Vial-filling firms need a small six-axis industrial arm that takes caps from a feeder, holds them up for inspection and sets them on vials. It works indoors at a crowded table. It comes complete with its mounting and cap tool, and after service it must go back to the same place without new teaching.

The table offers four M8 screws on an 80 mm square. Air and vacuum come from below it. The control cabinet stands apart. The tool face follows ISO 9409-1-31.5-4-M5. The tool lifts one cap of a few grams with 0.6 bar of vacuum and carries an ISO 15552 cylinder, bore 32 mm, stroke 25 mm, which strokes freely. Users also want four 4 mm air lines and eight 24 V signals at the elbow.

No joint may sink when power fails. Waist, shoulder and elbow must be stopped mechanically if control fails.

The maker has machining, sheet-metal, welding, painting and assembly shops, and buys from foundries, forges, moulders, extruders, electronics firms and drive suppliers.

| Target | Value |
|---|---|
| Yearly volume | 800 |
| Payload at the flange, besides the tool | 2 kg |
| Reach, shoulder axis to wrist centre | 649 mm |
| Travel: waist, shoulder, elbow | ±210°, ±105°, 140° |
| Travel: twist, pitch, roll | ±180°, ±105°, ±320° |
| Speed, in the same order | 200, 90, 150, 360, 400, 600°/s |
| Repeatability | ±0.05 mm |
| Mass with tool and mounting | 26 kg at most |
| Width of the moving links, without hoses | 180 mm at most |
| Area on the table | 200 × 260 mm at most |
| Supply | 200 V, 500 W |
| Protection | IP30 |
| Joint positions kept without power | 1 year |

## Design

## What the stretched arm asks

I number the joints J1 to J6 from waist to flange. An upper arm of 310 mm and a forearm of 335 mm, offset 50 mm at the elbow, reach 310 + √(335² + 50²) = 649 mm. The flange lies 70 mm further out.

The worst static case is the arm held level. The payload alone loads the shoulder with 2 × 9.81 × 0.719 = 14 N m. With the links and a 1.23 kg tool I estimate 59 N m at J2 and 22.4 N m at J3, both still to be tested.

## Fitting the drives into 180 mm

| Choice | Taken | Alternative | Why it loses |
|---|---|---|---|
| J2 motor | beside the joint, with a belt | in line with the reducer | without the belt's ratio it needs 67 / (161 × 0.5) = 0.83 N m. Even the 0.48 N m motor gives 100 + 55.5 reducer + 12.5 bearing wall + 13 cheeks + 5 gaps = 186 mm |
| Reducers | strain wave | planetary | one arcminute of play moves the wrist 649 × 0.00029 = 0.19 mm |
| J6 motor | in the forearm, with belt and mitre gears | ahead of the pitch axis | 78 mm more length adds 3.23 × 9.81 × 0.078 = 2.5 N m, so J3 holds 24.9 of its 24 N m |
| Waist stop | floating slider | fixed stop | less than ±180° |
| Links | cast | milled from solid | the upper arm needs an 18 kg blank (132 × 120 × 420 mm), and its hub is wider inside than its openings |

## Torque, joint by joint

I count half the motor torque as lost in belt and reducer. On J2 and J3 the reducer's housing turns, which adds one to its ratio.

| Joint | Motor × total ratio × 0.5 | Reducer rating | Held load | Top speed |
|---|---|---|---|---|
| J1 | 0.64 × 120 → 38 N m | 34 | none, upright | 225°/s |
| J2 | 0.48 × 307 → 74 | 67 | 59 | 105 |
| J3 | 0.32 × 193 → 31 | 24 | 22.4 | 165 |
| J4 | 0.13 × 84 → 5.5 | 5.4 | 2.75 and the wrist itself | 412 |
| J5 | 0.16 × 75 → 6.0 | 5 | 2.75 and the wrist itself | 450 |
| J6 | 0.16 × 46.9 → 3.75 | 3.5 | 1.2 | 720 |

The 2.75 N m is (2 × 0.070 + 1.23 × 0.114) × 9.81, with the tool's centre of mass estimated.

## A hub between two cheeks

At J2 and J3 the inner link is a fork. The reducer sits in the hub, and a turned flange ties its output to the left cheek. The input shaft runs back through the reducer to the belt under the left cover. On the right, a hollow stub in a thin ball bearing (50 × 65 × 7 mm at J2, 40 × 52 × 7 mm at J3) supports the joint and passes the harness.

The reducer alone locates the joint along its axis; the stub slides in its bearing. A warm aluminium hub loosens its grip on the bearing, so a snap ring holds the outer ring against a lip.

## Two belts to the wrist

J5 has its belt on the forearm's left. J6 has one on the right, to a 6 mm cross shaft on the pitch axis and a pair of mitre gears. Pitching the wrist also turns this train, which the controller must correct.

## Power off, and control lost

J2, J3, J5 and J6 have brakes in their motors, which give 147, 62, 12 and 7.5 N m at the joints. J5 and J6 take brakes of 0.16 N m: with 0.32 N m they would put 24 and 15 N m on reducers with repeated peaks of 11 and 8.3. The J4 motor ends 3.5 mm from the reducer's guard, which leaves no room for one 24 mm longer. Its brake is a separate unit behind the pulley: 0.13 × 84 = 10.9 N m against 2.75 and the wrist itself.

At the waist, a 10 mm pin pushes a slider round a groove to polyurethane bars at ±242°. I estimate 26 J from the arm and 30 J of capacity, to be tested. A motor that still drives can draw 5.2 A, against 1.6 A rated, and then gives about 38 × 5.2 / 1.6 = 124 N m at the joint. That adds 124 × 10 / 57.5 = 22 J for each 10 mm the bar gives, on the groove's radius of 57.5 mm. The first 10 mm already make 48 J, too much for the bar. J2 meets rubber buffers, and J3 has a pin between two buffers, set 0.3° past its travel.

## Eleven lines through the waist

Five motor leads, the encoder bus, the hand cable and four air tubes, each 4 mm, fill 11 × 4² / 18² = 54 % of the J1 sleeve. Three leads continue through J4. The tool's three hoses run outside, from ports in the mounting plate.

Three 2 Ah cells feed six encoders at 0.1 mA each: 6 / 0.0006 = 10,000 h. Two cells would last only 6,700 h.

## Pieces at 800 a year

| Pieces | Material | Process and what it asks |
|---|---|---|
| Six links | aluminium A356 | sand cast round one core, milled, painted; 1.2° draft, 2 mm stock, walls mostly 5 mm |
| Nine covers | ABS | injection moulded without slides; 2 mm wall, 2° draft, open screw wells |
| Drive flanges, stubs, shafts, J4 input tube, gear cartridge, tool flange | steel C45 | turned, drilled or milled, blackened |
| Sleeve collars, input guards | aluminium 6061-T6 | turned |
| J4 motor plate, mounting plate, locating strip | aluminium 6061-T6 | laser-cut, then machined |
| Other motor plates, bottom plate | steel DC01 | laser-cut, zinc plated |
| Connector panel, stop slider | mild steel S235 | laser-cut, zinc plated |
| J2 stop blocks; J2 stop buffers | steel C45; NBR | sawn and milled; die-cut |
| Cable sleeves | acetal; stainless 304 | sawn tube |
| Tool pieces | stainless 304 | laser-cut, sawn or turned |
| Battery board | FR4 | etched and populated |

Motors, reducers, belts, pulleys, gears, bearings, the J4 brake, connectors, cylinder and suction parts are bought.

## Assembly and service

The J1 reducer goes into the base from above, its motor and belt from below. The shoulder follows, then the harness. Upper arm and elbow block each go between their cheeks with the reducer fitted; drive flange, shaft and stub enter from the sides. Forearm, wrist, covers and tool come last.

Motors slide 3 mm in slots to tighten their belts. The J4 brake must come off first, by two screws. A 3 mm gauge pin or key sets each origin. Three milled pads on the foot meet a strip and a pin, so the arm returns to its place.

## Check against the brief

| Target | Verdict |
|---|---|
| 2 kg payload | not shown: by estimate, with its centre at the flange's face, J2 is at 88 % and J3 at 93 % of rating; to be tested |
| Reach | met, 649 mm |
| Travel | met for the arm: ±240°, ±120°, 160°, ±200°, ±120°, ±360°. Missed with this tool past 60° of pitch, where roll from 45° to 155° hits the forearm. Slack of hoses and harness at the ends of travel is to be tested |
| Speeds | not shown under load: the brief asks up to 360 × 84 / 6 = 5040 rpm of 6000 rpm motors, but rated torque holds only to 3000 rpm at the motor; their torque curves must be checked |
| Repeatability | to be tested |
| Mass | met by estimate, 23 kg against 26 |
| Link width | met, 162 mm against 180 |
| Table area | met, 174 × 236 mm on the table against 200 × 260; above it, the hose loop hangs about 30 mm further to the rear, where the cabinet's plugs also need room. That makes about 266 mm, so the buyer must say whether 260 holds there too |
| 200 V, 500 W | to be tested in the cycle; the motor ratings add up to 590 W |
| IP30 | to be tested |
| Position memory | 10,000 h by calculation against 8,760; the margin is thin, so self-discharge and the diodes' drop are to be tested |
| Cap lift | met by calculation: the cup's rated 3.8 N against less than 0.1 N |
| Cylinder stroke | met as drawn: the rod passes the post by 140 − 101 − 12 = 27 mm, with nothing ahead of it |
| Table screws, tool face | met as drawn: four 9 mm holes on an 80 mm square, four M5 on a 31.5 mm circle; the table needs openings under the three air ports |
| Air and signals at the elbow | fitted: four 4 mm unions and a 12-pin socket |
| Same place after service | to be tested; 0.01 mm of play at J2's gauge pin, 46 mm from the axis, moves the wrist 649 × 0.01 / 46 = 0.14 mm, so the pins' fits must be worked out first |
| No sinking | met by calculation, most narrowly at J2 with 147 N m against 59; J1 carries no weight |
| Mechanical stops | missed on J1, whose bars are too weak while the motor drives; fitted on J2 and J3; blows to be worked out with the motor driving, then tested |
| Volume | processes suit 800; not costed |

Besides the waist stop, four weak spots remain. The cell program must avoid the tool's collision zone. J3 has little spare torque. The J3 and J5 brakes can put 62 and 12 N m on reducers with repeated peaks of 54 and 11, so the servo should stop those axes first; in a power cut it can't. J4 and J6 have only controller limits.

Nothing in this list is in the model that follows. All five points hold up its release:

1. Give the waist a stop that takes the arm's blow with the motor at its peak torque, and still leaves the brief's ±210°.
2. Get the momentary peak torques of the J3 and J5 reducers from their maker. Where one lies below its brake's torque, that motor needs a weaker brake.
3. Ask the buyer whether the cap work can do without the roll that this tool blocks. A tool set further from the flange could clear the forearm, but would load J3 more.
4. Weigh the forearm, wrist and tool, and work out J3's load again. Above 24 N m, it needs a lighter tool or a larger reducer.
5. Work out the blows on the J2 and J3 buffers with the motors at peak torque. Any buffer too weak for them must grow.

design.py (build123d, millimetres) builds the pieces and their assembly, and ends with product, the parts list, where each made piece names the folder of its shop programs. Its other words: bodies: what moves as one, the first standing still; joins: how the copies of a body hold; joints: a tree, each at 0 in the pose drawn; stops: copies that meet at the end of a range; couples: gears, screws, belts and cables; followers: pushed along until they touch; cables: drawn only; order: each copy with the way it comes from, and how far; show: about six seconds of the product at work; stands: false if it is held, hung or bolted down; mounted: what a wall, door or bench holds; pushed: stays until it is moved on; yearly: how many are made in a year; spec: the ratings, loads, sizes and flows of such a product; drives: what moves each axis; tools: tool points with their payload. Part 1 of 4:

FILE: design.py
"""Six-axis table-top industrial arm, 2 kg, long reach, with the cap pick-up tool of its cell."""

import functools
import math
from bisect import bisect
from collections import defaultdict, namedtuple
from itertools import accumulate

from build123d import *


# ---------------------------------------------------------------- axes and pose
SHOULDER_HEIGHT, UPPER_ARM, ELBOW_OFFSET, FOREARM, WRIST = 295, 310, 50, 335, 70
POSE = dict(J1=0, J2=-33, J3=123, J4=0, J5=90, J6=0)
TRAVEL = dict(J1=(-240, 240), J2=(-120, 120), J3=(0, 160), J4=(-200, 200), J5=(-120, 120), J6=(-360, 360))

# ---------------------------------------------------------------- shop sizes
DRAFT = math.tan(math.radians(1.2))  # castings
COVER_DRAFT = math.tan(math.radians(2))
WALL, COVER_WALL, STOCK = 5, 2, 2
LEAD_IN, PLAY = 0.5, 0.03  # chamfer of a seat; a pilot's clearance
PRESS, BOND, SLIP = 0.008, 0.02, 0.008
FORK_GAP = 2.5  # between a link and a cheek that stays as cast
PITCH = {2.5: 0.45, 3: 0.5, 4: 0.7, 5: 0.8, 6: 1, 8: 1.25}
FINE_PITCH = 1  # of the M8 air unions and the hand socket
CLEAR = {2.5: 2.9, 3: 3.4, 4: 4.5, 5: 5.5, 6: 6.6, 8: 9}
WRIST_COUNTERBORE = 5.3  # round the heads of M2.5 cap screws


def ring(pcd, count, start=0):
    """Places on a bolt circle."""
    turns = [math.radians(start + 360 * k / count) for k in range(count)]
    return [(pcd / 2 * math.cos(t), pcd / 2 * math.sin(t)) for t in turns]


def polar(radius, angle):
    return ring(2 * radius, 1, angle)[0]


def spanned(chord, radius):
    """The angle that a chord takes of its circle."""
    return 2 * math.degrees(math.asin(chord / 2 / radius))


def grid(us, vs):
    return [(u, v) for u in us for v in vs]


def square(side):
    return grid(*[(-side / 2, side / 2)] * 2)


def shifted(places, du, dv):
    return [(u + du, v + dv, *rest) for u, v, *rest in places]


def rect(u0, u1, v0, v1, r):
    """An outline is a row of circles (u, v, radius), anticlockwise, joined by tangents; a negative radius is a hollow."""
    return [(u0 + r, v0 + r, r), (u1 - r, v0 + r, r), (u1 - r, v1 - r, r), (u0 + r, v1 - r, r)]


# ---------------------------------------------------------------- bought drive parts
Reducer = namedtuple("Reducer", "size od flange pcd screws m screw_length body depth out_z length bore shaft out_d out_pcd out_screws out_m in_d in_pcd grams")
SIZE_25 = Reducer(25, 110, 9, 102, 12, 4, 16, 90, 27.5, 21, 55.5, 29, 35, 76, 57, 12, 4, 42, 35.5, (1370, 420, 200))  # the make with a 110 mm flange
SIZE_20 = Reducer(20, 95, 8, 84, 12, 3, 14, 74, 25.5, 19, 51.5, 21, 26, 62, 46, 8, 4, 34, 27.5, (938, 276, 120))
SIZE_17 = Reducer(17, 84, 7, 74, 12, 3, 12, 64, 28.5, 20, 56.5, 19, 24, 54, 40, 12, 3, 32, 25.5, (680, 200, 100))
SIZE_14 = Reducer(14, 74, 7, 64, 8, 3, 12, 54, 26, 19, 52.5, 14, 18, 45, 34, 8, 3, 27, 20.5, (483, 142, 74))
PILOT = 2  # how deep an output or input end sits in what it drives
GEAR_RATIO = dict(J1=80, J2=160, J3=100, J4=50, J5=100, J6=50)

Motor = namedtuple("Motor", "watts torque square stator brake encoder shaft shaft_length pilot holes m grams")
MOTORS = dict(J1=Motor(200, 0.64, 60, 54, 0, 16, 14, 30, 50, 49.5, 4, 900), J2=Motor(150, 0.48, 40, 60, 24, 16, 8, 14, 30, 32.5, 3, 800),
              J3=Motor(100, 0.32, 40, 50, 24, 16, 8, 14, 30, 32.5, 3, 700), J4=Motor(40, 0.13, 28, 52, 0, 14, 5, 30, 14, 22, 3, 220),
              J5=Motor(50, 0.16, 40, 38, 24, 16, 6, 11, 30, 32.5, 3, 500), J6=Motor(50, 0.16, 40, 38, 24, 16, 6, 11, 30, 32.5, 3, 500))
MOTOR_SOCKETS = [(11.5, 0, 5, 8), (5, 3, 6, 4), (5, -3, 6, 4)]  # power, and two for the encoder bus: from the case's edge, along the encoder, the plug's face
Key = namedtuple("Key", "side length sunk chamfer")
KEYS = {8: Key(3, 10, 1.8, 0.2), 14: Key(5, 12, 3, 0.3)}  # DIN 6885 A, on the shafts of J1, J2 and J3
FLATS, SHAFT_FLAT = ("+X", "+Y"), 0.5  # thinner shafts have two flats, each under a set screw
# The J4 motor ends at the reducer's guard, so its brake is a unit of its own: behind the pulley, on two posts that slide with the motor
BRAKE_LONG, BRAKE_FLANGE, BRAKE_HOLE, BRAKE_RELIEF = 14, 9, 3.2, 6.5  # its flange has the motor's square and holes
BRAKE_DISC, BRAKE_DISC_AT, BRAKE_SOCKET, BRAKE_SOCKET_AT = (22, 2), 4, (4.5, 3), -4
BRAKE_HUB, BRAKE_SQUARE, BRAKE_PLAY = (12, 5), (8, 4), 0.1  # across and long: the hub's collar, and the square on which the disc floats
BRAKE_POST, BRAKE_POST_ACROSS, BRAKE_POST_STUD, BRAKE_POST_THREAD = 18, 5.5, 12, 6

Belt = namedtuple("Belt", "pitch width teeth driven driver")
BELTS = dict(J1=Belt(3, 15, 72, 48, 32), J2=Belt(3, 9, 99, 42, 22), J3=Belt(3, 9, 121, 42, 22),
             J4=Belt(2, 6, 59, 42, 25), J5=Belt(2, 6, 176, 24, 32), J6=Belt(2, 6, 120, 30, 32))
Tooth = namedtuple("Tooth", "name back land depth root tip")
TEETH = {3: Tooth("HTD 3M", 0.8, 0.38, 1.15, 2, 1), 2: Tooth("GT2", 0.38, 0.25, 0.7, 1.2, 0.7)}
PULLEY_RIM = 1  # flange and side play, each side of the belt
CLAMP_D, CLAMP_HUB, CLAMP_SLIT, CLAMP_SCREW, CLAMP_SEAT = 30, 8, 0.8, (10.5, -4.4), 4.5  # the slit hub of the pulley on the J4 tube


def pitch_radius(belt, teeth):
    return teeth * belt.pitch / (2 * math.pi)


def centres(belt):
    """The distance between the pulleys at which the belt is taut."""
    r1, r2, c = pitch_radius(belt, belt.driven), pitch_radius(belt, belt.driver), belt.teeth * belt.pitch / 3
    for _ in range(20):
        a = math.asin((r1 - r2) / c)
        c = (belt.teeth * belt.pitch - r1 * (math.pi + 2 * a) - r2 * (math.pi - 2 * a)) / (2 * math.cos(a))
    return c


J2_SUPPORT, SUPPORT, INPUT_BEARING, TUBE_BEARING, CROSS_BEARING = (50, 65, 7), (40, 52, 7), (8, 16, 5), (15, 24, 5), (6, 13, 5)  # bore, outside, width
SLEEVE_BEARING, CROSS_SEAL, GEAR_SHIM = (12, 18, 4), (6, 12, 2), (6, 8, 1)
SUPPORT_BALLS = 28
SUPPORT_LIP, FLOAT = 1.5, 0.5  # behind a pressed outer ring; room beside a ring that slides
SHIELD, SHIELD_GAP = 0.4, 0.15  # on both sides of each support bearing
SNAP_THICK, SNAP_WIDE, SNAP_OPEN, SNAP_SLOT, SNAP_SUNK, SNAP_PLAY = 1.5, 2.3, 8, 1.6, 0.6, 0.2  # bore rings SB 52 and SB 65 and their grooves

# ---------------------------------------------------------------- base: origin on the mounting face
FOOT, FOOT_HIGH, FOOT_SEAT, FOOT_RELIEF = rect(-80, 80, -80, 80, 12), 16, 14.5, 5
FOOT_BOLTS = grid((-67.5, 67.5), (-67.5, 67.5))
COLUMN_R, BASE_TOP = 67, 167
BASE_PLAN = [(0, 0, COLUMN_R), (46, 30, 21), (26, 106, 12), (-26, 106, 12), (-46, 30, 21)]
BASE_ROOM = [(0, 0, COLUMN_R - WALL), (46, 30, 16), (25, 99, 8), (-25, 99, 8), (-46, 30, 16)]
BASE_REAR = 116  # face of the connector panel
BASE_ROOF = 10  # behind the column; the origin hole ends blind in it
PLATE_PLAN = [(-76, -76, 4), (90, -76, 4), (90, 80, 4), (52, 94, -10), (10, 146, 10), (-34, 146, 10), (-76, 80, 4)]
PLATE_THICK = 10
DATUM, DATUM_HIGH = 81, 6  # milled reference faces of the foot: two lie against the strip, one against a pin
DATUM_PADS, DATUM_PIN, DATUM_PIN_X = [rect(70, DATUM + STOCK, -62, -42, 2), rect(70, DATUM + STOCK, 42, 62, 2), rect(-68, -58, 70, DATUM + STOCK, 2)], (5, 12), -63
STRIP_PLAN, STRIP_THICK, STRIP_SCREWS = rect(DATUM - 1, 94, -80, 80, 2), 6, grid((87,), (-70, 60))

# ---------------------------------------------------------------- shoulder: origin on J2
HUB_R, HUB_HALF, HUB_BOSS = 60, 48, 35.5
SHOULDER_FOOT = BASE_TOP + 1 - SHOULDER_HEIGHT
SHOULDER_FRONT, SHOULDER_REAR = -45, 68
ROOF_R = 24  # the roof's rear edge stays clear of the upper arm until the buffers are flat
SHOULDER_BODY = [(SHOULDER_FRONT + 8, -140, 8), (SHOULDER_REAR - 8, -140, 8), (SHOULDER_REAR - ROOF_R, -93.5, ROOF_R), (33, -70.8, 8), (0, -70, 8), (-31, -70.8, 8), (SHOULDER_FRONT + 8, -72.5, 8)]
CHEEK_IN, CHEEK_OUT, SKIRT_RIM, SHOULDER_HALF, DISC_HALF = HUB_HALF + FORK_GAP, 57, 50, 74.5, 81
LEDGE = {-1: -122, 1: -106}  # lower edge of the left and of the right cover
SKIRT = COVER_WALL + 1.3  # the cheeks stand back so far inside the covers
DISC_ROOT = COVER_WALL / 2  # round at the foot of a cover's disc; its other face has one wall more
SHOULDER_COVER_SCREWS = [(-34, -68), (-34, -95), (53, -60)]


def shoulder_side(low):
    return [(0, 0, HUB_R), (SHOULDER_FRONT - 10, -44, -10), (SHOULDER_FRONT + 6, low + 6, 6), (SHOULDER_REAR - 6, low + 6, 6), (SHOULDER_REAR - 30, -70, 30)]


# ---------------------------------------------------------------- upper arm: origin on J2, z toward J3
CROTCH = UPPER_ARM - 100
ARM_ROWS = [(22, 47, 52, 7), (33, 47, 49, 7), (43, 47, 43, 6.5), (53, 47, 36, 6), (64, 47, 31.5, 5), (78, 47, 30.5, 4.5), (108, 46, 32, 4.2), (150, 46, 33.5, 4.5), (CROTCH + 4, 52, 35, 7)]  # along, half width, half depth, fullness
ARM_SIDE = [(0, UPPER_ARM, 50), (0, 168, 41)]
FORK_IN, FORK_FLOOR, FORK_OUT, ARM_HALF, FORK_RIM = 48.5, 54.5, 66, 81, 7.5
ARM_COVER_SCREWS = [(-40, UPPER_ARM + 23, 150), (40, UPPER_ARM + 23, 30), (-37, 166, 180), (37, 166, 0)]  # with the way each recess opens

# ---------------------------------------------------------------- elbow block: origin on J3, the forearm toward -y
ELBOW_HALF, ELBOW_R, ELBOW_FRONT, ELBOW_TOP = FORK_IN - FORK_GAP, 47, -92, 91
ELBOW_SIDE = [(0, 0, ELBOW_R), (50, 14, 10), (50, 70, 10), (-5, ELBOW_TOP - 30, 30), (-100, ELBOW_TOP - 10, 10), (-100, 13, 10)]
ELBOW_REAR, ELBOW_COVER_DEEP, ELBOW_BOSS = 47, 36, 33.5
ELBOW_COVER, ELBOW_COVER_SCREWS = rect(-44, 44, 6, 81, 12), [(-20, 77, 90), (20, 77, 90), (0, 10, 270)]
ELBOW_LID, ELBOW_LID_HIGH, ELBOW_LID_SCREWS = rect(-38, 16, -72, -6, 8), 6, [(-11, -68, 270), (-11, -10, 90)]
HAND_HOLE = rect(-34, 12, -62, -16, 8)  # under the lid: fingers reach the inner ends of the unions and of the hand socket

# ---------------------------------------------------------------- forearm: origin at the wrist centre, the elbow toward +y
FOREARM_END = FOREARM + ELBOW_FRONT - 1
FOREARM_ROWS = [(20, 40, 31, 6), (50, 42, 37, 6), (90, 42, 40, 5), (150, 42, 40, 5), (185, 42, 40, 4), (220, 39, 39, 2.3), (FOREARM_END + 6, 38, 38, 2)]
FOREARM_SIDE = [(0, 0, 33), (80, -6, 30), (178, -22, 14), (178, 22, 14), (80, 6, 30)]
WRIST_GAP, FOREARM_SEAT, FOREARM_HALF = 30, 44, 58
FOREARM_NOSE = [(76, 0, 40), (140, 0, 60)]  # the rounded front between the cheeks
FOREARM_PAD, FOREARM_PAD_TOP = rect(-22, 22, 114, 136, 3), 42
FOREARM_COVER_SCREWS = [(-29.5, 0, 180), (119, 32, 90), (119, -32, 270), (188, 0, 0)]

# ---------------------------------------------------------------- wrist: origin at its centre, the flange toward -z
WRIST_HALF, WRIST_R, WRIST_WIDE_R, WRIST_STEP = 29, 29, 32.5, -13
NECK_D, NECK_END, ROLL_D, ROLL_END = 48, -39, 50, -59
GREASE_PLUG = (2, 0)  # a second one at the rear lets air and old grease out
ROLL_SEAM = 6  # under the neck, in the J6 reducer's ring
# Tool flange to ISO 9409-1-31.5-4-M5
FLANGE_D, FLANGE_RECESS, FLANGE_HOLES, FLANGE_PIN = 40, (20, 6), ring(31.5, 4, 45), ring(31.5, 1)

# ---------------------------------------------------------------- stops
STOP_WIDE, STOP_X, STOP_BACK, STOP_FRONT, STOP_LOW, STOP_HIGH, STOP_SLOPE, STOP_PAD = 24, 36, -44.5, -52.5, -85, -66, 30, 4
STOP_SCREWS, STOP_SUNK = grid((-5.5, 5.5), (-78.5,)), 4
STOP_LEDGE, STOP_LEDGE_HIGH = 3.5, 8  # each J2 block stands on a milled ledge, which takes the blow off its screws
# Backward, J2 meets two more buffers, on lugs of the shoulder under the upper arm's side walls
REAR_STOP_X, REAR_STOP_SEAT = 35, Pos(0, SHOULDER_REAR, -81) * Rot(X=-33)
REAR_LUG, REAR_LUG_ROOT, REAR_LUG_END = rect(-13, 13, -94, -70, 3), 58, 72.5
# The waist's floating stop lets it turn past 180 degrees: a pin pushes a slider along a groove, against a buffer at each end
DOG_PIN, DOG_PIN_OUT, DOG_PATH, DOG_GROOVE, DOG_WIDE, DOG_HIGH, DOG_ARC, DOG_SWING = (10, 30), 8, 57.5, 12, 11.2, 20, 15, 88
DOG_BUFFER, DOG_BUFFER_LONG = 10, 55
DOG_BUFFER_FROM, DOG_BUFFER_ARC = DOG_SWING + DOG_ARC + spanned(DOG_WIDE, DOG_PATH) / 2, math.degrees(DOG_BUFFER_LONG / DOG_PATH)
DOG_GROOVE_END = DOG_BUFFER_FROM + DOG_BUFFER_ARC - 3
# The elbow's stop: a pin in the right cheek runs in a groove of the elbow block, between two buffers
ELBOW_PIN, ELBOW_PIN_PATH, ELBOW_PIN_ANGLE, ELBOW_BUFFER, ELBOW_GROOVE_FLOOR, OVERRUN = (8, 30), 37, 230, (10, 8), 37.5, 0.3
ELBOW_PIN_AT, ELBOW_PIN_BOSS = shifted([polar(ELBOW_PIN_PATH + out, ELBOW_PIN_ANGLE) for out in (0, 6.5)], 0, UPPER_ARM)
ELBOW_GROOVE = [ELBOW_PIN_ANGLE + 90 - end + way * (OVERRUN + spanned((ELBOW_PIN[0] + ELBOW_BUFFER[0]) / 2, ELBOW_PIN_PATH)) for end, way in zip(TRAVEL["J3"][::-1], (-1, 1))]
FORK_TOP, FORK_END = [(u, v, r - FORK_RIM) for u, v, r in ARM_SIDE]
FORK_POCKET = {-1: [FORK_TOP, FORK_END], 1: [FORK_TOP, (-33, UPPER_ARM - 12, 8), (*ELBOW_PIN_BOSS, -13), (-30.5, UPPER_ARM - 55, 8), FORK_END]}

# ---------------------------------------------------------------- origins: a gauge pin or key lies in both links at J3 = 90, J6 = 150 and the others at 0
ORIGIN_PIN, ORIGIN_DEEP = 3, 5
ORIGINS = dict(J1=(0, 74), J2=(0, 46), J3=(37, 0))  # reamed holes
J4_ORIGIN, J4_ORIGIN_DEEP = [(0, -32, ORIGIN_PIN / 2), (0, -50, ORIGIN_PIN / 2)], 3  # a slot under the seam, in both faces
J5_ORIGIN_PAD = 35  # a slot runs through a pad on the left cheek, and one on the wrist
J5_ORIGIN = [(-FOREARM_SEAT - 2, 0, ORIGIN_PIN / 2), (-16, 0, ORIGIN_PIN / 2)]
J6_ORIGIN = 240  # a hole in the reducer's ring, and one in the flange

# ---------------------------------------------------------------- where the drives lie
FLANGE_THICK, FLANGE_REACH = 3, 8  # drive flanges and stubs: the rim, and from under it to the output or journal
J1_OUT = BASE_TOP + 1 + PILOT  # output faces, each along its axis in the link that holds the reducer
J2_OUT, J3_OUT, J4_OUT, J5_OUT = FLANGE_REACH - CHEEK_OUT, FLANGE_REACH - FORK_FLOOR, ELBOW_FRONT - 1 - PILOT, -19
J1_SEAT, J2_SEAT, J3_SEAT, J4_SEAT, J5_SEAT = J1_OUT - SIZE_20.out_z, J2_OUT + SIZE_25.out_z, J3_OUT + SIZE_17.out_z, J4_OUT + SIZE_14.out_z, -37
DECK = 10  # metal under a reducer's flange
MOTOR_AT = dict(J1=(0, centres(BELTS["J1"])), J2=(math.sqrt(centres(BELTS["J2"]) ** 2 - 95.5 ** 2), -95.5), J3=(0, UPPER_ARM - centres(BELTS["J3"])),
                J4=(math.sqrt(centres(BELTS["J4"]) ** 2 - 5 ** 2), ELBOW_OFFSET + 5), J5=(centres(BELTS["J5"]), 0), J6=(centres(BELTS["J6"]), 0))
SLIDE = 3  # travel of a motor in its slots, to tighten the belt
MOTOR_PLATE, MOTOR_PLATE_THICK, MOTOR_PLATE_SLOTS = rect(-21.5, 21.5, -31, 31, 5), 2, grid((0,), (-27, 27))
J1_PLATE, J1_PLATE_THICK, J1_PLATE_SLOTS = [(0, -37, 8), (24, -24, 6), (24, 24, 6), (0, 37, 8), (-24, 24, 6), (-24, -24, 6)], 3, grid((0,), (-37, 37))
J1_LEDGE = 99
J4_PLATE, J4_PLATE_SEAT, J4_PLATE_THICK = rect(-20, 42, 15, 73, 5), 36, 6
J4_PLATE_SCREWS, J4_CABLE_HOLE = [(-15.5, 19.5), (-15.5, 68.5), (37, 19.5)], (21, ELBOW_OFFSET - 21)
J4_BRAKE_LEAD, BRAKE_LEAD_D = (34, 31), 2.4
SHOULDER_FLOOR, FOREARM_FLOOR, WRIST_FLOOR = SHOULDER_FOOT + PILOT + 5, FOREARM_END - PILOT - 6, J5_OUT + 4  # where the output screws bear
J1_SCREW_SEAT = SHOULDER_FLOOR - 1  # the heads are sunk, so that the J2 motor slides to the end of its slots above them
DriveFlange = namedtuple("DriveFlange", "reducer spigot od pcd screws m screw_length sunk")
J2_FLANGE, J3_FLANGE = DriveFlange(SIZE_25, 80, 99, 90, 12, 4, 10, 4.5), DriveFlange(SIZE_17, 58, 75, 67, 8, 3, 8, 3)
J2_LEAN = math.degrees(math.atan2(MOTOR_AT["J2"][0], -MOTOR_AT["J2"][1]))  # of the belt, which runs between the flange's screws
Stub = namedtuple("Stub", "bearing bore spigot od screws")
J2_STUB, J3_STUB = Stub(J2_SUPPORT, 42, 54, 69, ring(62, 4, 45)), Stub(SUPPORT, 32, 44, 60, ring(52, 4, 45))
J1_ACCESS, J4_ACCESS, PLUG_DEEP = 56, 42, 5.5  # plugged holes that let a straight driver reach the output screws
INPUT_FLANGE, PULLEY_OFF = 4, 3.5
Guard = namedtuple("Guard", "reducer room outlet", defaults=[None])  # stands round a reducer's spinning input, between it and the harness
GUARDS = dict(J2=Guard(SIZE_25, 47), J3=Guard(SIZE_17, 37), J4=Guard(SIZE_14, 34, 17))
GUARD_WALL, GUARD_GAP, GUARD_LID, GUARD_THREAD = 2, 1.5, 1.5, 7
Sleeve = namedtuple("Sleeve", "d wall length seat rim tight pinned")  # acetal creeps, so a pin goes through it and its collar
J1_SLEEVE, J4_SLEEVE = Sleeve(20, 1, 78, 30, 36, 0.08, True), Sleeve(12, 0.5, 167, 26, 28, 0.04, False)
J4_BORE, END_CAP_GRIP = J4_SLEEVE.d - 2 * J4_SLEEVE.wall, 3
COLLAR_RIM, COLLAR_DEEP, SLEEVE_PIN, SLEEVE_PIN_AT = 3, 3.5, (1.5, 6), -1.5
PITCH_UNIT = dict(od=52, flange=4, body=40, out_d=30, screws=ring(46, 6), out_screws=ring(19, 6))  # size 11 units of J5 and J6
ROLL_UNIT = dict(boss=24, boss_length=17, out_d=34, out_z=22.5, sunk=9, screws=ring(42, 6, 30), out_screws=[p for a in (90, 180, 270) for d in (-13, 13) for p in ring(28, 1, a + d)])
WRIST_SHAFT, WRIST_SHOULDER, MITRE_TEETH, MITRE_BACK, MITRE_SCREW = 6, 8, 20, 20, 16.5  # module 1; a shim behind each gear is chosen to set the mesh
CARTRIDGE_SPIGOT, CARTRIDGE_DEEP, CARTRIDGE_HIGH, CARTRIDGE_SCREWS = 26, 8, 13, ring(33, 4, 45)
WRIST_BEARING, WRIST_PULLEY = 33, FOREARM_SEAT + 2.5

# ---------------------------------------------------------------- panel, batteries, air lines and harness holders
BOTTOM_PLATE, BOTTOM_THICK = [(0, 0, 76), (50, 16, 26), (24, 104, 9), (-24, 104, 9), (-50, 16, 26)], 1.5
BOTTOM_SCREWS = [(-71, 10), (71, 10), (-35, -62), (35, -62)]
PANEL, PANEL_THICK, PANEL_SCREWS = rect(-32, 32, 11, 165, 4), 4, grid((-27.5, 27.5), (16, 78, 161))
Socket = namedtuple("Socket", "at shell flange holes contacts")  # square-flange receptacles to MIL-DTL-26482, shells 16 and 14
SOCKETS = dict(Power=Socket((-7, 65), 25.4, 31, 24.6, ring(17.5, 15) + ring(10.5, 9) + ring(3.5, 2)), Signal=Socket((-7, 32), 22.2, 28.6, 23, ring(13.2, 12) + ring(6.6, 6) + [(0, 0)]))
SOCKET_FLANGE, SOCKET_DEEP = 1.6, 8
SOCKET_SCREWS = [p for s in SOCKETS.values() for p in shifted(square(s.holes), *s.at)]
BASE_UNIONS, ELBOW_UNIONS, HAND_SOCKET, ELBOW_PAD = grid((16,), (32, 45, 58, 71)), grid((22, 33), (-33.5, -44.5)), (31, -58), ELBOW_TOP - 1
HAND_THREAD, HAND_CONTACTS = 12, ring(6.3, 9, 110) + ring(2.4, 3, 90)  # M12, A-coded, to IEC 61076-2-101
BATTERY_AT, BATTERY_SCREWS, BATTERY_LEAD = (0, 121), grid((-7.75, 7.75), (0,)), (13, 88.6)
CELL_D, CELL_LONG, CELL_PITCH = 14.3, 50.3, 15.5
BATTERY_COVER, BATTERY_COVER_DEEP, BATTERY_COVER_SCREWS = rect(-28, 28, 82, 160, 10), 21, [(0, 86, 270), (0, 156, 90)]
BOARD, BOARD_THICK, BOARD_HOLES, STANDOFF = rect(-20, 20, -29, 29, 2), 1.6, grid((-16, 16), (-25, 25)), 8
LEAD_BUSH = 6
LEAD_D, LANE, ROW, UNDER_MOTOR = 4, 4.05, 3.55, 13.5  # the eleven leads that go through J1 lie close-packed in four rows
WRIST_LEADS, WRIST_LEADS_TURN = (5.2, 3), 135  # the three that pass through J4, with one outermost in the bend
CLIP_D, CLIP_WIDE, CLIP_BAND, CLIP_SCREW, SHOULDER_CLIP, ARM_CLIP = 16, 12, 1.4, 16, -42, UPPER_ARM - 40
TIE_HALF, TIE_WIDE, TIE_THICK = 8, 3.6, 1.1
BASE_TIE, BASE_TIE_AT = rect(-TIE_HALF, TIE_HALF, FOOT_RELIEF - BOTTOM_THICK, 21.6, 0.3), 45
CELL_PLUG, BACKUP_PLUG, EARTH_AT = (5, -22), (-6.5, -22), (-16, 87.5)
SUPPLY_PORTS, TABLE_SCREWS = grid((-26, -12, 2), (146,)), grid((-40, 40), (-40, 40))

# ---------------------------------------------------------------- tool: origin on the flange's face
BAR_THICK, BAR_WIDE, BAR_LONG, BAR_MITRE = 8, 20, 118, -25
SPIGOT_SHANK, SPIGOT_HIGH = 10, 4  # centres the bar in the flange, 20 h7 to ISO 9409-1
HOLDER_THICK, HOLDER_SCREWS, HOLDER_FOOT, STEM_AT = 10, grid((-3.5, 5.5), (-BAR_THICK / 2,)), (-50, -38), -38
HOLDER = [(-49, -47, 3), (14, -47, 3), (14, 1, 3), (-14, 1, 3), (-20, -35, -3), (-49, -41, 3)]
HOLDER_SLOT = rect(-7, 7, -41, -12, 3)
POST_X, POST_WIDE, POST_HIGH, POST_SCREWS, POST_FOOT = -101, 12, 49, (18, 40), grid((0,), (-4.75, 4.75))
BRACKET, BRACKET_THICK, CYLINDER_AT = rect(-164, -95, 8, 56, 3), 5, (-140, 32)
# Cylinder face to ISO 15552, bore 32
CYLINDER_SIDE, CYLINDER_LONG, CYLINDER_COLLAR, CYLINDER_HOLES, STROKE = 46, 119, 30, grid((-16.25, 16.25), (-16.25, 16.25)), 25
CYLINDER_PORTS, PORT_BOSS, PORT_D, PORT_PITCH = (-50, -108), 26, 9.73, 0.907  # ports G1/8
TIE_MOUNTS, TIE_EYE = [(-12, 0), (132, -8)], 7  # on the forearm's right cover
ELBOW_TIE = (20, 44)


# ================================================================ shapes that the pieces are built from
WAYS = {"X": Vector(1, 0, 0), "Y": Vector(0, 1, 0), "Z": Vector(0, 0, 1)}


def point(axis, u, v, w):
    """u and v lie across the axis, in the order x, y, z; w lies along it."""
    return Vector(*{"X": (w, u, v), "Y": (u, w, v), "Z": (u, v, w)}[axis])


def sign(side):
    return -1 if side[0] == "-" else 1


def spot(side, w, u=0, v=0):
    """A place on the face that looks toward side, with its z out of that face."""
    axis = side[-1]
    return Plane(point(axis, u, v, w), point(axis, 1, 0, 0), WAYS[axis] * sign(side)).location


def spots(side, w, places):
    return [spot(side, w, *p[:2]) for p in places]


def tangents(circles, grow=0):
    """The straight stretches of an outline, each from one circle to the next."""
    lines = []
    for (u0, v0, r0), (u1, v1, r1) in zip(circles, circles[1:] + circles[:1]):
        out = math.atan2(v1 - v0, u1 - u0) - math.acos((r0 - r1) / math.hypot(u1 - u0, v1 - v0))
        lines.append([(u + (r + grow) * math.cos(out), v + (r + grow) * math.sin(out)) for u, v, r in ((u0, v0, r0), (u1, v1, r1))])
    return lines


def outline(axis, circles, w, grow=0):
    lines = [[point(axis, *p, w) for p in line] for line in tangents(circles, grow)]
    return Wire([e for (a, b), (c, _) in zip(lines, lines[1:] + lines[:1]) for e in (Edge.make_line(a, b), Edge.make_tangent_arc(b, b - a, c))])


def slab(axis, circles, a, b, grow=0, draft=0):
    """An outline drawn out from a to b, narrowing by the draft."""
    if draft:
        return Solid.make_loft([outline(axis, circles, a, grow), outline(axis, circles, b, grow - draft * abs(b - a))], ruled=True)
    return Solid.extrude(Face(outline(axis, circles, a, grow)), WAYS[axis] * (b - a))


def rod(axis, d, a, b, at=(0, 0), end_d=None):
    plane = Plane(spot("-" + axis if b < a else axis, a, *at[:2]))
    return Solid.make_cylinder(d / 2, abs(b - a), plane) if end_d is None else Solid.make_cone(d / 2, end_d / 2, abs(b - a), plane)


def rounded(solid, side, radius):
    """The solid with the rim of its face toward side rounded."""
    face = solid.faces().sort_by(Axis((0, 0, 0), WAYS[side[-1]] * sign(side)))[-1]
    return solid.fillet(radius, face.outer_wire().edges())


def drafted(pull, axis, low, high, draft=DRAFT, reach=450):
    """All that lies between two faces across axis, which lean in from the parting plane of the pull."""
    along, up = WAYS[axis], WAYS[pull]
    across, lean = along.cross(up) * reach, draft * 120
    corners = [(low, 0), (low + lean, -120), (high - lean, -120), (high, 0), (high - lean, 120), (low + lean, 120)]
    return Solid.extrude(Face(Wire.make_polygon([along * a + up * b - across for a, b in corners])), across * 2)


def section(x, wide, high, n):
    """A section of a sculpted link, with draft from its parting. n: 2 is an ellipse, 6 nearly square."""
    edges, lean = [], 1.25 * DRAFT * high
    for half in (high, -high):
        turns = [k * math.pi / 400 for k in range(401)]
        rise = [math.sin(t) ** (2 / n) if 0 < k < 400 else 0 for k, t in enumerate(turns)]
        fine = [Vector(x, (wide - lean * r) * math.copysign(abs(math.cos(t)) ** (2 / n), math.cos(t)), half * r) for t, r in zip(turns, rise)]
        run = [0, *accumulate((b - a).length for a, b in zip(fine, fine[1:]))]
        marks = [(bisect(run, s := run[-1] * k / 16) - 1, s) for k in range(1, 16)]
        points = [fine[0], *(fine[i] + (fine[i + 1] - fine[i]) * ((s - run[i]) / (run[i + 1] - run[i])) for i, s in marks), fine[-1]]
        ends = [Vector(0, -lean, way * half).normalized() * (run[-1] / 16) for way in (1, -1)]
        edges.append(Edge.make_spline(points, ends, parameters=list(range(17)), scale=False))
    return Wire(edges)


def sculpted(rows, plane, wall=0, count=22):
    """A smooth body through rows (along, half width, half height, fullness), or the room inside its wall."""
    rates = [[(v - u) / (b[0] - a[0]) for u, v in zip(a, b)] for a, b in zip(rows, rows[1:])]
    slopes = [rates[0], *([2 * p * q / (p + q) if p * q > 0 else 0 for p, q in zip(a, b)] for a, b in zip(rates, rates[1:])), rates[-1]]
    sections = []
    for i in range(count):
        x = rows[0][0] + (rows[-1][0] - rows[0][0]) * i / (count - 1)
        k = min(bisect([r[0] for r in rows], x), len(rows) - 1) - 1
        h = rows[k + 1][0] - rows[k][0]
        t = (x - rows[k][0]) / h
        _, wide, high, n = [(1 + 2 * t) * (1 - t) ** 2 * a + t * (1 - t) ** 2 * h * p + t * t * (3 - 2 * t) * b + t * t * (t - 1) * h * q
                            for a, b, p, q in zip(rows[k], rows[k + 1], slopes[k], slopes[k + 1])]
        sections.append(section(x, wide - wall, high - wall, n).moved(plane.location))
    return Solid.make_loft(sections)


ALONG_ARM, ALONG_FOREARM = Plane((0, 0, 0), (0, 0, 1), (0, 1, 0)), Plane((0, 0, 0), (0, 1, 0), (0, 0, 1))


# ================================================================ the links as cast: outer shape with stock, and core
@functools.cache
def base_skin():
    top = BASE_TOP + STOCK
    with BuildPart() as base:
        add(rounded(slab("Z", FOOT, -STOCK, FOOT_HIGH, draft=DRAFT), "+Z", 2.5))
        add(slab("Z", BASE_PLAN, -STOCK, top, DRAFT * top, DRAFT))
        foot_top = base.faces().filter_by(Plane.XY).filter_by_position(Axis.Z, FOOT_HIGH - 0.1, FOOT_HIGH + 0.1)
        column = outline("Z", BASE_PLAN, FOOT_HIGH, DRAFT * (BASE_TOP - FOOT_HIGH))
        fillet([e for e in foot_top.edges() if column.distance_to(e @ 0.5) < 0.1], 3)
        add([slab("Z", pad, -STOCK, DATUM_HIGH, draft=DRAFT) for pad in DATUM_PADS])
    return base.part


@functools.cache
def shoulder_skin():
    with BuildPart() as lip:  # the round front that follows the base
        with BuildSketch(Plane.XZ):
            corners = Polygon((0, -135), (COLUMN_R, -135), (COLUMN_R, -103), (0, -80), align=None)
            fillet(corners.vertices().group_by(Axis.X)[-1].sort_by(Axis.Y)[-1], 9)
        revolve(axis=Axis.Z)
        split(bisect_by=Plane.XZ.offset(-SHOULDER_FRONT - 0.5))
        add(drafted("Y", "X", -48.5, 48.5), mode=Mode.INTERSECT)
    with BuildPart() as shoulder:
        add(slab("X", shoulder_side(-140), -70, 70, -SKIRT))  # cheeks
        add(drafted("Y", "X", -CHEEK_OUT - STOCK - 1, CHEEK_OUT + STOCK + 1), mode=Mode.INTERSECT)
        add(drafted("Y", "X", -CHEEK_IN, CHEEK_IN, -DRAFT), mode=Mode.SUBTRACT)
        add(slab("X", SHOULDER_BODY, -55, 55) & slab("X", shoulder_side(-140), -70, 70, -SKIRT))
        add(slab("X", SHOULDER_BODY, -55, 55) & drafted("Y", "X", -SKIRT_RIM - 0.4, SKIRT_RIM + 0.4))
        for side, ledge in LEDGE.items():  # sills under the covers
            sill = slab("X", SHOULDER_BODY, side * 30, side * 80) & drafted("Y", "X", -SHOULDER_HALF, SHOULDER_HALF)
            add(sill & drafted("Y", "Z", -200, ledge - 0.6))
        add(lip.part)
        add([slab("Y", rect(x - 12, x + 12, STOP_LOW - STOP_LEDGE_HIGH, -72, 4), SHOULDER_FRONT + 1, STOP_BACK - STOP_LEDGE, draft=DRAFT) for x in (-STOP_X, STOP_X)])
        add([slab("Y", shifted(REAR_LUG, x, 0), REAR_LUG_ROOT, REAR_LUG_END, draft=DRAFT).split(Plane(REAR_STOP_SEAT), Keep.BOTTOM) for x in (-REAR_STOP_X, REAR_STOP_X)])
        add(slab("Y", rect(-7, 7, SHOULDER_FOOT - 8, SHOULDER_FOOT + 7, 3), SHOULDER_REAR - 1, ORIGINS["J1"][1] + 5, draft=DRAFT))  # origin lug
        add(drafted("Y", "Z", SHOULDER_FOOT - STOCK - 1, 200), mode=Mode.INTERSECT)
    return shoulder.part


@functools.cache
def upper_arm_skin():
    with BuildPart() as arm:
        add(slab("X", ARM_SIDE, -80, 80))  # cheeks of the fork
        add(drafted("Y", "X", -FORK_OUT - STOCK - 0.5, FORK_OUT + STOCK + 0.5), mode=Mode.INTERSECT)
        add(drafted("Y", "X", -FORK_IN, FORK_IN, -DRAFT), mode=Mode.SUBTRACT)
        web = slab("X", [(0, CROTCH, 44), ARM_SIDE[1]], -55, 55, -8.5)
        add([rod("X", 44, side * 38, side * 52, (0, 149.5)) for side in (-1, 1)])
        add([part & drafted("Y", "Z", -100, CROTCH) for part in (sculpted(ARM_ROWS, ALONG_ARM), web)])
        add(rod("X", 2 * HUB_R, -60, 60) & drafted("Y", "X", -HUB_HALF - STOCK - 0.5, HUB_HALF + STOCK + 0.5))
    return arm.part


@functools.cache
def elbow_skin():
    with BuildPart() as elbow:
        add(rounded(slab("X", ELBOW_SIDE, 0, ELBOW_HALF + STOCK, 1, DRAFT), "+X", 9))
        mirror(about=Plane.YZ)
        add(drafted("X", "Y", ELBOW_FRONT - STOCK - 0.5, ELBOW_REAR + STOCK + 0.5), mode=Mode.INTERSECT)
    return elbow.part


@functools.cache
def forearm_skin():
    gap = (drafted("Z", "X", STOCK - WRIST_GAP, WRIST_GAP - STOCK, -DRAFT) & drafted("Z", "Y", -60, 78, -DRAFT)) - slab("X", FOREARM_NOSE, -50, 50)
    with BuildPart() as forearm:
        add(slab("X", FOREARM_SIDE, -60, 60))
        add(drafted("Z", "X", -FOREARM_SEAT - STOCK, FOREARM_SEAT + STOCK), mode=Mode.INTERSECT)
        add(sculpted(FOREARM_ROWS, ALONG_FOREARM))
        add(rounded(slab("Z", FOREARM_PAD, 36, FOREARM_PAD_TOP, 1, 0.2), "+Z", 1))
        add(slab("Z", rect(-FOREARM_SEAT - 1, -26, -6, 6, 1.5), 31, J5_ORIGIN_PAD, draft=0.1))  # origin mark
        add(gap, mode=Mode.SUBTRACT)
        add(drafted("Z", "Y", -100, FOREARM_END + STOCK), mode=Mode.INTERSECT)
    return forearm.part


@functools.cache
def wrist_skin():
    end = WRIST_HALF + STOCK + 1
    with BuildPart() as wrist:
        with BuildSketch() as half:
            Polygon((-end, 0), (end, 0), (end, WRIST_R), (WRIST_STEP + 5, WRIST_R), (WRIST_STEP, WRIST_WIDE_R), (-end, WRIST_WIDE_R), align=None)
            fillet(half.vertices().filter_by_position(Axis.X, WRIST_STEP - 1, WRIST_STEP + 6), 5)
        revolve(axis=Axis.X)
        add(drafted("Y", "X", 0.5 - end, end - 0.5), mode=Mode.INTERSECT)
        add(rod("Z", NECK_D, 0, NECK_END - 5) & drafted("Y", "Z", NECK_END - STOCK, 50))
        for pad, top in ((rect(-28, -18, -6, 6, 2), J5_ORIGIN_PAD - 0.5), (rect(19, 28, -6, 6, 2), 31)):  # origin marks
            add(slab("Y", pad, 4 - top, -top, draft=0.1))
    return wrist.part


@functools.cache
def base_room():
    y = MOTOR_AT["J1"][1]
    with BuildPart() as room:
        add(rounded(slab("Z", BASE_ROOM, -10, J1_SEAT - DECK, DRAFT * (BASE_TOP + 10), DRAFT), "+Z", 4))
        add(rounded(slab("Z", [(32, 76, 7), (24, 99, 7), (-24, 99, 7), (-32, 76, 7)], 130, BASE_TOP - BASE_ROOF, draft=DRAFT), "+Z", 4))
        for u0, u1 in ((-70, -32), (32, 70)):  # ledges for the motor plate
            add(slab("Z", rect(u0, u1, y - 6, y + 6, 5), J1_LEDGE - STOCK, BASE_TOP), mode=Mode.SUBTRACT)
        add(rod("Z", SIZE_20.body - 2 * STOCK, 130, BASE_TOP))
        add(rod("Z", SIZE_20.od + 1 - 2 * STOCK, J1_SEAT + STOCK, BASE_TOP + 10))
    return room.part


@functools.cache
def shoulder_room():
    side = [(SHOULDER_FRONT + 11, SHOULDER_FLOOR + 5.5, 4), (SHOULDER_REAR - 9, SHOULDER_FLOOR + 5.5, 4), (SHOULDER_REAR - ROOF_R, -93, ROOF_R - WALL), (33, -71, 4), (SHOULDER_FRONT + 11, -73, 4)]
    with BuildPart() as room:
        add(rounded(rounded(slab("X", side, -45.5, 45.5), "+X", 3), "-X", 3))
        add(rod("Z", 52, -90, -55))
        add(rod("Z", J1_SLEEVE.seat - 2 * STOCK, SHOULDER_FOOT - 8, -100))
    return room.part


def cored_joint(reducer, support, seat, half):
    """The cored bores of a hub: for the reducer on the left and for the bearing on the right."""
    return [rod("X", reducer.od + 1 - 2 * STOCK, -half - 8, seat - STOCK), rod("X", reducer.body - 2 * STOCK, seat - 5, 0), rod("X", support[1] - 7, 0, half + 8)]


@functools.cache
def upper_arm_room():
    inner, outer = J2_SEAT + DECK, HUB_BOSS
    with BuildPart() as room:
        add(sculpted(ARM_ROWS, ALONG_ARM, WALL) & drafted("Y", "Z", 30, CROTCH - 6))
        add([rod("X", 2 * HUB_R - 2, a, b) for a, b in ((-60, inner + 1), (outer - 1, 60))], mode=Mode.SUBTRACT)
        add(rounded(rounded(rod("X", 2 * (HUB_R - WALL), inner, outer), "+X", 4), "-X", 4))
        add(cored_joint(SIZE_25, J2_SUPPORT, J2_SEAT, HUB_HALF))
        add(slab("X", rect(-19, 19, MOTOR_AT["J3"][1] - 20, MOTOR_AT["J3"][1] + 20, 6), -60, 60))
        for side in (-1, 1):
            add(slab("X", FORK_POCKET[side], side * (FORK_FLOOR + STOCK), side * (FORK_OUT + 8), -STOCK))
    return room.part


@functools.cache
def elbow_room():
    front, half = J4_SEAT + DECK, ELBOW_HALF - WALL
    side = [(-6, -4, 35), (24, 76, 5), (-8, ELBOW_TOP - 15, 10), (front + 5, ELBOW_TOP - 10, 5), (front + 5, -7, 5)]
    with BuildPart() as room:
        add(rounded(rounded(slab("X", side, -half, half), "+X", 4), "-X", 4))
        add([rod("X", 2 * ELBOW_R, -60, J3_SEAT + DECK - 1), rod("X", 92, ELBOW_BOSS, 60, (-7, -8))], mode=Mode.SUBTRACT)
        add(rod("X", SIZE_17.body + 8, J3_SEAT + DECK - 1, ELBOW_BOSS))
        add(cored_joint(SIZE_17, SUPPORT, J3_SEAT, ELBOW_HALF))
        add(rod("Y", SIZE_14.body - 2 * STOCK, -60, ELBOW_FRONT, (0, ELBOW_OFFSET)))
        add(rod("Y", SIZE_14.od + 1 - 2 * STOCK, J4_SEAT - STOCK, ELBOW_FRONT - 8, (0, ELBOW_OFFSET)))
        add(slab("Y", J4_WINDOW, 20, ELBOW_REAR + 8, -STOCK))
    return room.part


@functools.cache
def forearm_room():
    with BuildPart() as room:
        add(sculpted(FOREARM_ROWS, ALONG_FOREARM, WALL - 0.5))
        add(slab("X", [FOREARM_NOSE[0], (260, 0, 98)], -50, 50, -WALL), mode=Mode.INTERSECT)
        add(drafted("Z", "Y", 0, FOREARM_FLOOR - 1.5), mode=Mode.INTERSECT)
        add(slab("X", FOREARM_WINDOW, -FOREARM_SEAT - 8, FOREARM_SEAT + 8, -STOCK))
        add(rod("Y", J4_SLEEVE.seat - 2 * STOCK, 220, FOREARM_END + 8))
    return room.part


@functools.cache
def wrist_room():
    with BuildPart() as room:
        add(rod("X", CARTRIDGE_SPIGOT - 2 * STOCK, WRIST_FLOOR + STOCK, WRIST_HALF + 8))
        add(rod("Z", ROLL_UNIT["boss"] - 2 * STOCK, 0, NECK_END - 8))
    return room.part


# ================================================================ what is machined on the castings, by the side it is cut from
Flat = namedtuple("Flat", "floor area", defaults=[rect(-400, 400, -400, 400, 30)])
Pocket = namedtuple("Pocket", "area top floor grow", defaults=[0])
Bore = namedtuple("Bore", "d top floor at", defaults=[(0, 0)])
Seat = namedtuple("Seat", "d top floor at", defaults=[(0, 0)])  # a bore to H7, with a lead-in
BackFace = namedtuple("BackFace", "d top floor at", defaults=[(0, 0)])  # cut through a hole, behind the wall
RingGroove = namedtuple("RingGroove", "d top floor at", defaults=[(0, 0)])  # in the wall of a bore
Groove = namedtuple("Groove", "radius wide start end top floor")
Drilled = namedtuple("Drilled", "d places top floor")
SpotFace = namedtuple("SpotFace", "d places top floor")
Countersunk = namedtuple("Countersunk", "d places top floor head")
Reamed = namedtuple("Reamed", "d places top floor")
Tapped = namedtuple("Tapped", "m places top deep fine", defaults=[None])  # fine: the pitch, if it is not the coarse one
RUN_OUT = 1.6  # pitches of drilled hole under a thread


def window(at, along):
    """The opening that a 40 mm motor is put through, longer the way it slides."""
    du, dv = (23, 21.5) if along == "u" else (21.5, 22.5)
    return rect(at[0] - du, at[0] + du, at[1] - dv, at[1] + dv, 5.5)


def plate_holes(at, along, slots=MOTOR_PLATE_SLOTS):
    return shifted(slots if along == "u" else [p[::-1] for p in slots], *at)


def reducer_seat(reducer, face, seat, at=(0, 0)):
    inward, engaged, past = math.copysign(1, seat - face), reducer.screw_length - reducer.flange, 2 * PITCH[reducer.m]
    deep = engaged + past if engaged + past + reducer.m / 2 < DECK else DECK + past  # tapped through where only a skin would stay
    return [Bore(reducer.od + 1, face, seat, at), Seat(reducer.body, seat, seat + inward * (DECK + 1), at),
            Tapped(reducer.m, shifted(ring(reducer.pcd, reducer.screws), *at), seat, deep)]


def support_seat(support, boss, face):
    """Bored through the reducer's seat and in line with it, down to a lip at the far face."""
    return Seat(support[1] - 2 * PRESS, boss, face - SUPPORT_LIP)


def support_lip(support, face, through):
    return Bore(support[1] - 3, face, through)


def snap_groove(support, face):
    """Its ring keeps the bearing against the lip when the warm hub lets go of it.."""
    near = face - SUPPORT_LIP - support[2] - SNAP_PLAY
    return RingGroove(support[1] + 2 * SNAP_SUNK, near, near - SNAP_SLOT)


def origin_hole(axis, top, floor, at=(0, 0)):
    return Reamed(ORIGIN_PIN, shifted([ORIGINS[axis]], *at), top, floor)


J4_WINDOW, FOREARM_WINDOW = rect(-10, 40.5, 22.5, 70, 4.5), rect(MOTOR_AT["J6"][0] - 23, MOTOR_AT["J5"][0] + 23, -21.5, 21.5, 5.5)
ARM_WINDOW = [(-5.5, 154.5, 16), (0, 160, 21.5), (15.5, 193, 6), (-15.5, 193, 6)]  # the harness leaves the waist here, under the right cover
AT_J3, AT_J4 = (0, UPPER_ARM), (0, ELBOW_OFFSET)

BASE_CUTS = {
    "-Z": [Flat(0), Pocket(BOTTOM_PLATE, 0, FOOT_RELIEF, 0.5), Pocket(rect(-36, 36, -100, -50, 9), 0, FOOT_RELIEF),
           Tapped(3, BOTTOM_SCREWS, FOOT_RELIEF, 6), Drilled(CLEAR[8], FOOT_BOLTS, 0, FOOT_HIGH),
           SpotFace(20, plate_holes(MOTOR_AT["J1"], "v", J1_PLATE_SLOTS), J1_LEDGE - STOCK, J1_LEDGE),
           Tapped(4, plate_holes(MOTOR_AT["J1"], "v", J1_PLATE_SLOTS), J1_LEDGE, 8.5),
           Pocket(rect(DATUM, DATUM + 24, -75, 75, 9), 0, DATUM_HIGH + 1), Pocket(rect(-75, -52.5, DATUM, DATUM + 12, 5.5), 0, DATUM_HIGH + 1)],
    "+Z": [Flat(BASE_TOP), *reducer_seat(SIZE_20, BASE_TOP, J1_SEAT),
           Groove(DOG_PATH, DOG_GROOVE, 0, 360, BASE_TOP, BASE_TOP - DOG_PIN_OUT),
           Groove(DOG_PATH, DOG_GROOVE, 90 - DOG_GROOVE_END, 90 + DOG_GROOVE_END, BASE_TOP - DOG_PIN_OUT, BASE_TOP - DOG_HIGH), origin_hole("J1", BASE_TOP, BASE_TOP - ORIGIN_DEEP),
           SpotFace(17, FOOT_BOLTS, FOOT_HIGH, FOOT_SEAT)],
    "+Y": [Flat(BASE_REAR), Pocket(rect(-23, 23, 18, 159, 6), BASE_REAR, 104), Tapped(3, PANEL_SCREWS, BASE_REAR, 7)]}

SHOULDER_CUTS = {
    "-Z": [Flat(SHOULDER_FOOT), Seat(SIZE_20.out_d, SHOULDER_FOOT, SHOULDER_FOOT + PILOT), Seat(J1_SLEEVE.seat, SHOULDER_FOOT + PILOT, SHOULDER_FLOOR + 3),
           Drilled(CLEAR[4], ring(SIZE_20.out_pcd, SIZE_20.out_screws), SHOULDER_FOOT + PILOT, SHOULDER_FLOOR + 2),
           Reamed(DOG_PIN[0] - 0.02, [(0, -DOG_PATH)], SHOULDER_FOOT, SHOULDER_FOOT + DOG_PIN[1] - DOG_PIN_OUT), origin_hole("J1", SHOULDER_FOOT, SHOULDER_FOOT + 8)],
    "-X": [Flat(-CHEEK_OUT, rect(-120, 120, LEDGE[-1] - 0.4, 120, 30)), Seat(J2_FLANGE.spigot, -CHEEK_OUT, 1 - CHEEK_IN), Tapped(4, ring(J2_FLANGE.pcd, J2_FLANGE.screws, J2_LEAN), -CHEEK_OUT, 8.5),
           Pocket(window(MOTOR_AT["J2"], "v"), -CHEEK_OUT, -42), Tapped(3, plate_holes(MOTOR_AT["J2"], "v"), -CHEEK_OUT, 7), Tapped(3, SHOULDER_COVER_SCREWS, -CHEEK_OUT, 7.5)],
    "+X": [Flat(CHEEK_OUT, rect(-120, 120, LEDGE[1] - 0.4, 120, 30)), Seat(J2_STUB.spigot, CHEEK_OUT, CHEEK_IN - 1), Tapped(3, J2_STUB.screws, CHEEK_OUT, 8), origin_hole("J2", CHEEK_OUT, CHEEK_IN),
           Pocket(rect(-20, 24, -103, -74, 6), CHEEK_OUT, 44), Tapped(3, SHOULDER_COVER_SCREWS, CHEEK_OUT, 7.5), Tapped(5, [(CLIP_SCREW, SHOULDER_CLIP)], CHEEK_OUT, 9)],
    "+Z": [Bore(J1_ACCESS, -HUB_R - 2, SHOULDER_FLOOR), SpotFace(2 * SIZE_20.out_m, ring(SIZE_20.out_pcd, SIZE_20.out_screws), SHOULDER_FLOOR, J1_SCREW_SEAT)],
    "-Y": [cut for x in (-STOP_X, STOP_X) for cut in (Pocket(rect(x - 17, x + 17, STOP_LOW, -66, 4.5), STOP_BACK - STOP_LEDGE, STOP_BACK), Tapped(4, shifted(STOP_SCREWS, x, 0), STOP_BACK, 8.5))]}


def arm_side_cuts(side):
    return [Flat(side * FORK_OUT), Flat(side * HUB_HALF, rect(-120, 120, -120, 95, 30)), Pocket(FORK_POCKET[side], side * FORK_OUT, side * FORK_FLOOR),
            Tapped(3, ARM_COVER_SCREWS, side * FORK_OUT, 7)]


UPPER_ARM_CUTS = {
    "-X": [*arm_side_cuts(-1), *reducer_seat(SIZE_25, -HUB_HALF, J2_SEAT), support_seat(J2_SUPPORT, HUB_BOSS, HUB_HALF), Seat(J3_FLANGE.spigot, -FORK_FLOOR, 1 - FORK_IN, AT_J3),
           Tapped(3, shifted(ring(J3_FLANGE.pcd, J3_FLANGE.screws), *AT_J3), -FORK_FLOOR, 7), Pocket(window(MOTOR_AT["J3"], "v"), -FORK_FLOOR, -36), Tapped(3, plate_holes(MOTOR_AT["J3"], "v"), -FORK_FLOOR, 7)],
    "+X": [*arm_side_cuts(1), support_lip(J2_SUPPORT, HUB_HALF, HUB_BOSS - 1), snap_groove(J2_SUPPORT, HUB_HALF), Seat(J3_STUB.spigot, FORK_FLOOR, FORK_IN - 1, AT_J3),
           Tapped(3, shifted(J3_STUB.screws, *AT_J3), FORK_FLOOR, 7), Pocket(ARM_WINDOW, FORK_FLOOR, 36),
           Tapped(5, [(CLIP_SCREW, ARM_CLIP)], FORK_FLOOR, 8), Reamed(ELBOW_PIN[0] - 0.02, [ELBOW_PIN_AT], FORK_OUT, FORK_IN),
           origin_hole("J2", HUB_HALF, HUB_BOSS), origin_hole("J3", FORK_FLOOR, FORK_IN, AT_J3)]}

ELBOW_CUTS = {
    "-X": [Flat(-ELBOW_HALF), *reducer_seat(SIZE_17, -ELBOW_HALF, J3_SEAT), support_seat(SUPPORT, ELBOW_BOSS, ELBOW_HALF)],
    "+X": [Flat(ELBOW_HALF), support_lip(SUPPORT, ELBOW_HALF, ELBOW_BOSS - 1), Groove(ELBOW_PIN_PATH, ELBOW_BUFFER[0], *ELBOW_GROOVE, ELBOW_HALF, ELBOW_GROOVE_FLOOR),
           snap_groove(SUPPORT, ELBOW_HALF), origin_hole("J3", ELBOW_HALF, ELBOW_HALF - ORIGIN_DEEP)],
    "-Y": [Flat(ELBOW_FRONT), *reducer_seat(SIZE_14, ELBOW_FRONT, J4_SEAT, AT_J4), Pocket(shifted(J4_ORIGIN, *AT_J4), ELBOW_FRONT, ELBOW_FRONT + J4_ORIGIN_DEEP)],
    "+Y": [Flat(ELBOW_REAR), Pocket(J4_PLATE, ELBOW_REAR, J4_PLATE_SEAT, 0.3), Pocket(J4_WINDOW, J4_PLATE_SEAT, 24), Tapped(3, J4_PLATE_SCREWS, J4_PLATE_SEAT, 10), Tapped(3, ELBOW_COVER_SCREWS, ELBOW_REAR, 7)],
    "+Z": [Pocket(rect(-50, 50, -73, -5, 8), ELBOW_TOP + 1, ELBOW_PAD), Pocket(HAND_HOLE, ELBOW_PAD, ELBOW_TOP - WALL - 1),
           Tapped(8, ELBOW_UNIONS, ELBOW_PAD, 7, FINE_PITCH), Tapped(HAND_THREAD, [HAND_SOCKET], ELBOW_PAD, 7, FINE_PITCH), Tapped(3, ELBOW_LID_SCREWS, ELBOW_PAD, 6)]}


def forearm_side_holes(axis, face):
    *blind, through = FOREARM_COVER_SCREWS
    return [Tapped(3, plate_holes(MOTOR_AT[axis], "u") + blind, face, 7), Tapped(3, [through], face, 9)]


FOREARM_CUTS = {
    "-X": [Flat(-FOREARM_SEAT), Bore(PITCH_UNIT["od"] + 0.5, -FOREARM_SEAT, J5_SEAT), Seat(PITCH_UNIT["body"], J5_SEAT, STOCK + 0.5 - WRIST_GAP), Tapped(2.5, PITCH_UNIT["screws"], J5_SEAT, 8),
           Pocket(FOREARM_WINDOW, -FOREARM_SEAT, -33), *forearm_side_holes("J5", -FOREARM_SEAT)],
    "+X": [Flat(FOREARM_SEAT), Seat(SUPPORT[1] + SLIP, FOREARM_SEAT, WRIST_BEARING - FLOAT), support_lip(SUPPORT, WRIST_BEARING - FLOAT, WRIST_GAP - STOCK - 0.5),
           Pocket(FOREARM_WINDOW, FOREARM_SEAT, 33), *forearm_side_holes("J6", FOREARM_SEAT)],
    "+Y": [Flat(FOREARM_END), Seat(SIZE_14.out_d, FOREARM_END, FOREARM_END - PILOT), Seat(J4_SLEEVE.seat, FOREARM_END - PILOT, FOREARM_FLOOR - 3),
           BackFace(41, FOREARM_FLOOR, FOREARM_FLOOR - 4), Drilled(CLEAR[3], ring(SIZE_14.out_pcd, SIZE_14.out_screws), FOREARM_END - PILOT, FOREARM_FLOOR - 1),
           Pocket(J4_ORIGIN, FOREARM_END, FOREARM_END - J4_ORIGIN_DEEP)],
    "-Y": [Pocket(rect(-WRIST_GAP, WRIST_GAP, -50, 50, 11), -34, WRIST_WIDE_R + FORK_GAP), Bore(J4_ACCESS, 36, 52)],
    "+Z": [Pocket(J5_ORIGIN, J5_ORIGIN_PAD, WRIST_WIDE_R - 0.2)]}


def grease_hole(side):
    seat = side * (WRIST_R - 1)
    return [SpotFace(6, [GREASE_PLUG], side * WRIST_R, seat), Tapped(4, [GREASE_PLUG], seat, 6), Drilled(3.3, [GREASE_PLUG], seat, side * 12)]


WRIST_CUTS = {
    "-X": [Flat(-WRIST_HALF), Bore(PITCH_UNIT["body"] + 2, -WRIST_HALF, J5_OUT - PILOT), Seat(PITCH_UNIT["out_d"], J5_OUT - PILOT, J5_OUT),
           Drilled(CLEAR[3], PITCH_UNIT["out_screws"], J5_OUT, WRIST_FLOOR + 1)],
    "+X": [Flat(WRIST_HALF), Seat(CARTRIDGE_SPIGOT, WRIST_HALF, WRIST_FLOOR), Tapped(3, CARTRIDGE_SCREWS, WRIST_HALF, 8),
           Reamed(10, [(0, 0)], WRIST_FLOOR, -WRIST_HALF - STOCK - 1)],  # the reducer's seat is centred on this hole
    "-Z": [Flat(NECK_END), Seat(ROLL_UNIT["boss"], NECK_END, -3), Tapped(2.5, ROLL_UNIT["screws"], NECK_END, 6)],
    "-Y": [*grease_hole(-1), Pocket(J5_ORIGIN, -J5_ORIGIN_PAD, 0.2 - WRIST_WIDE_R)], "+Y": grease_hole(1)}


def groove(axis, cut, top):
    with BuildSketch(Plane(spot(axis, cut.floor))) as track:
        if cut.end - cut.start == 360:
            Circle(cut.radius + cut.wide / 2)
            Circle(cut.radius - cut.wide / 2, mode=Mode.SUBTRACT)
        else:
            SlotArc(Edge.make_circle(cut.radius, start_angle=cut.start, end_angle=cut.end), cut.wide)
    return Solid.extrude(track.sketch.face(), WAYS[axis] * (top - cut.floor))
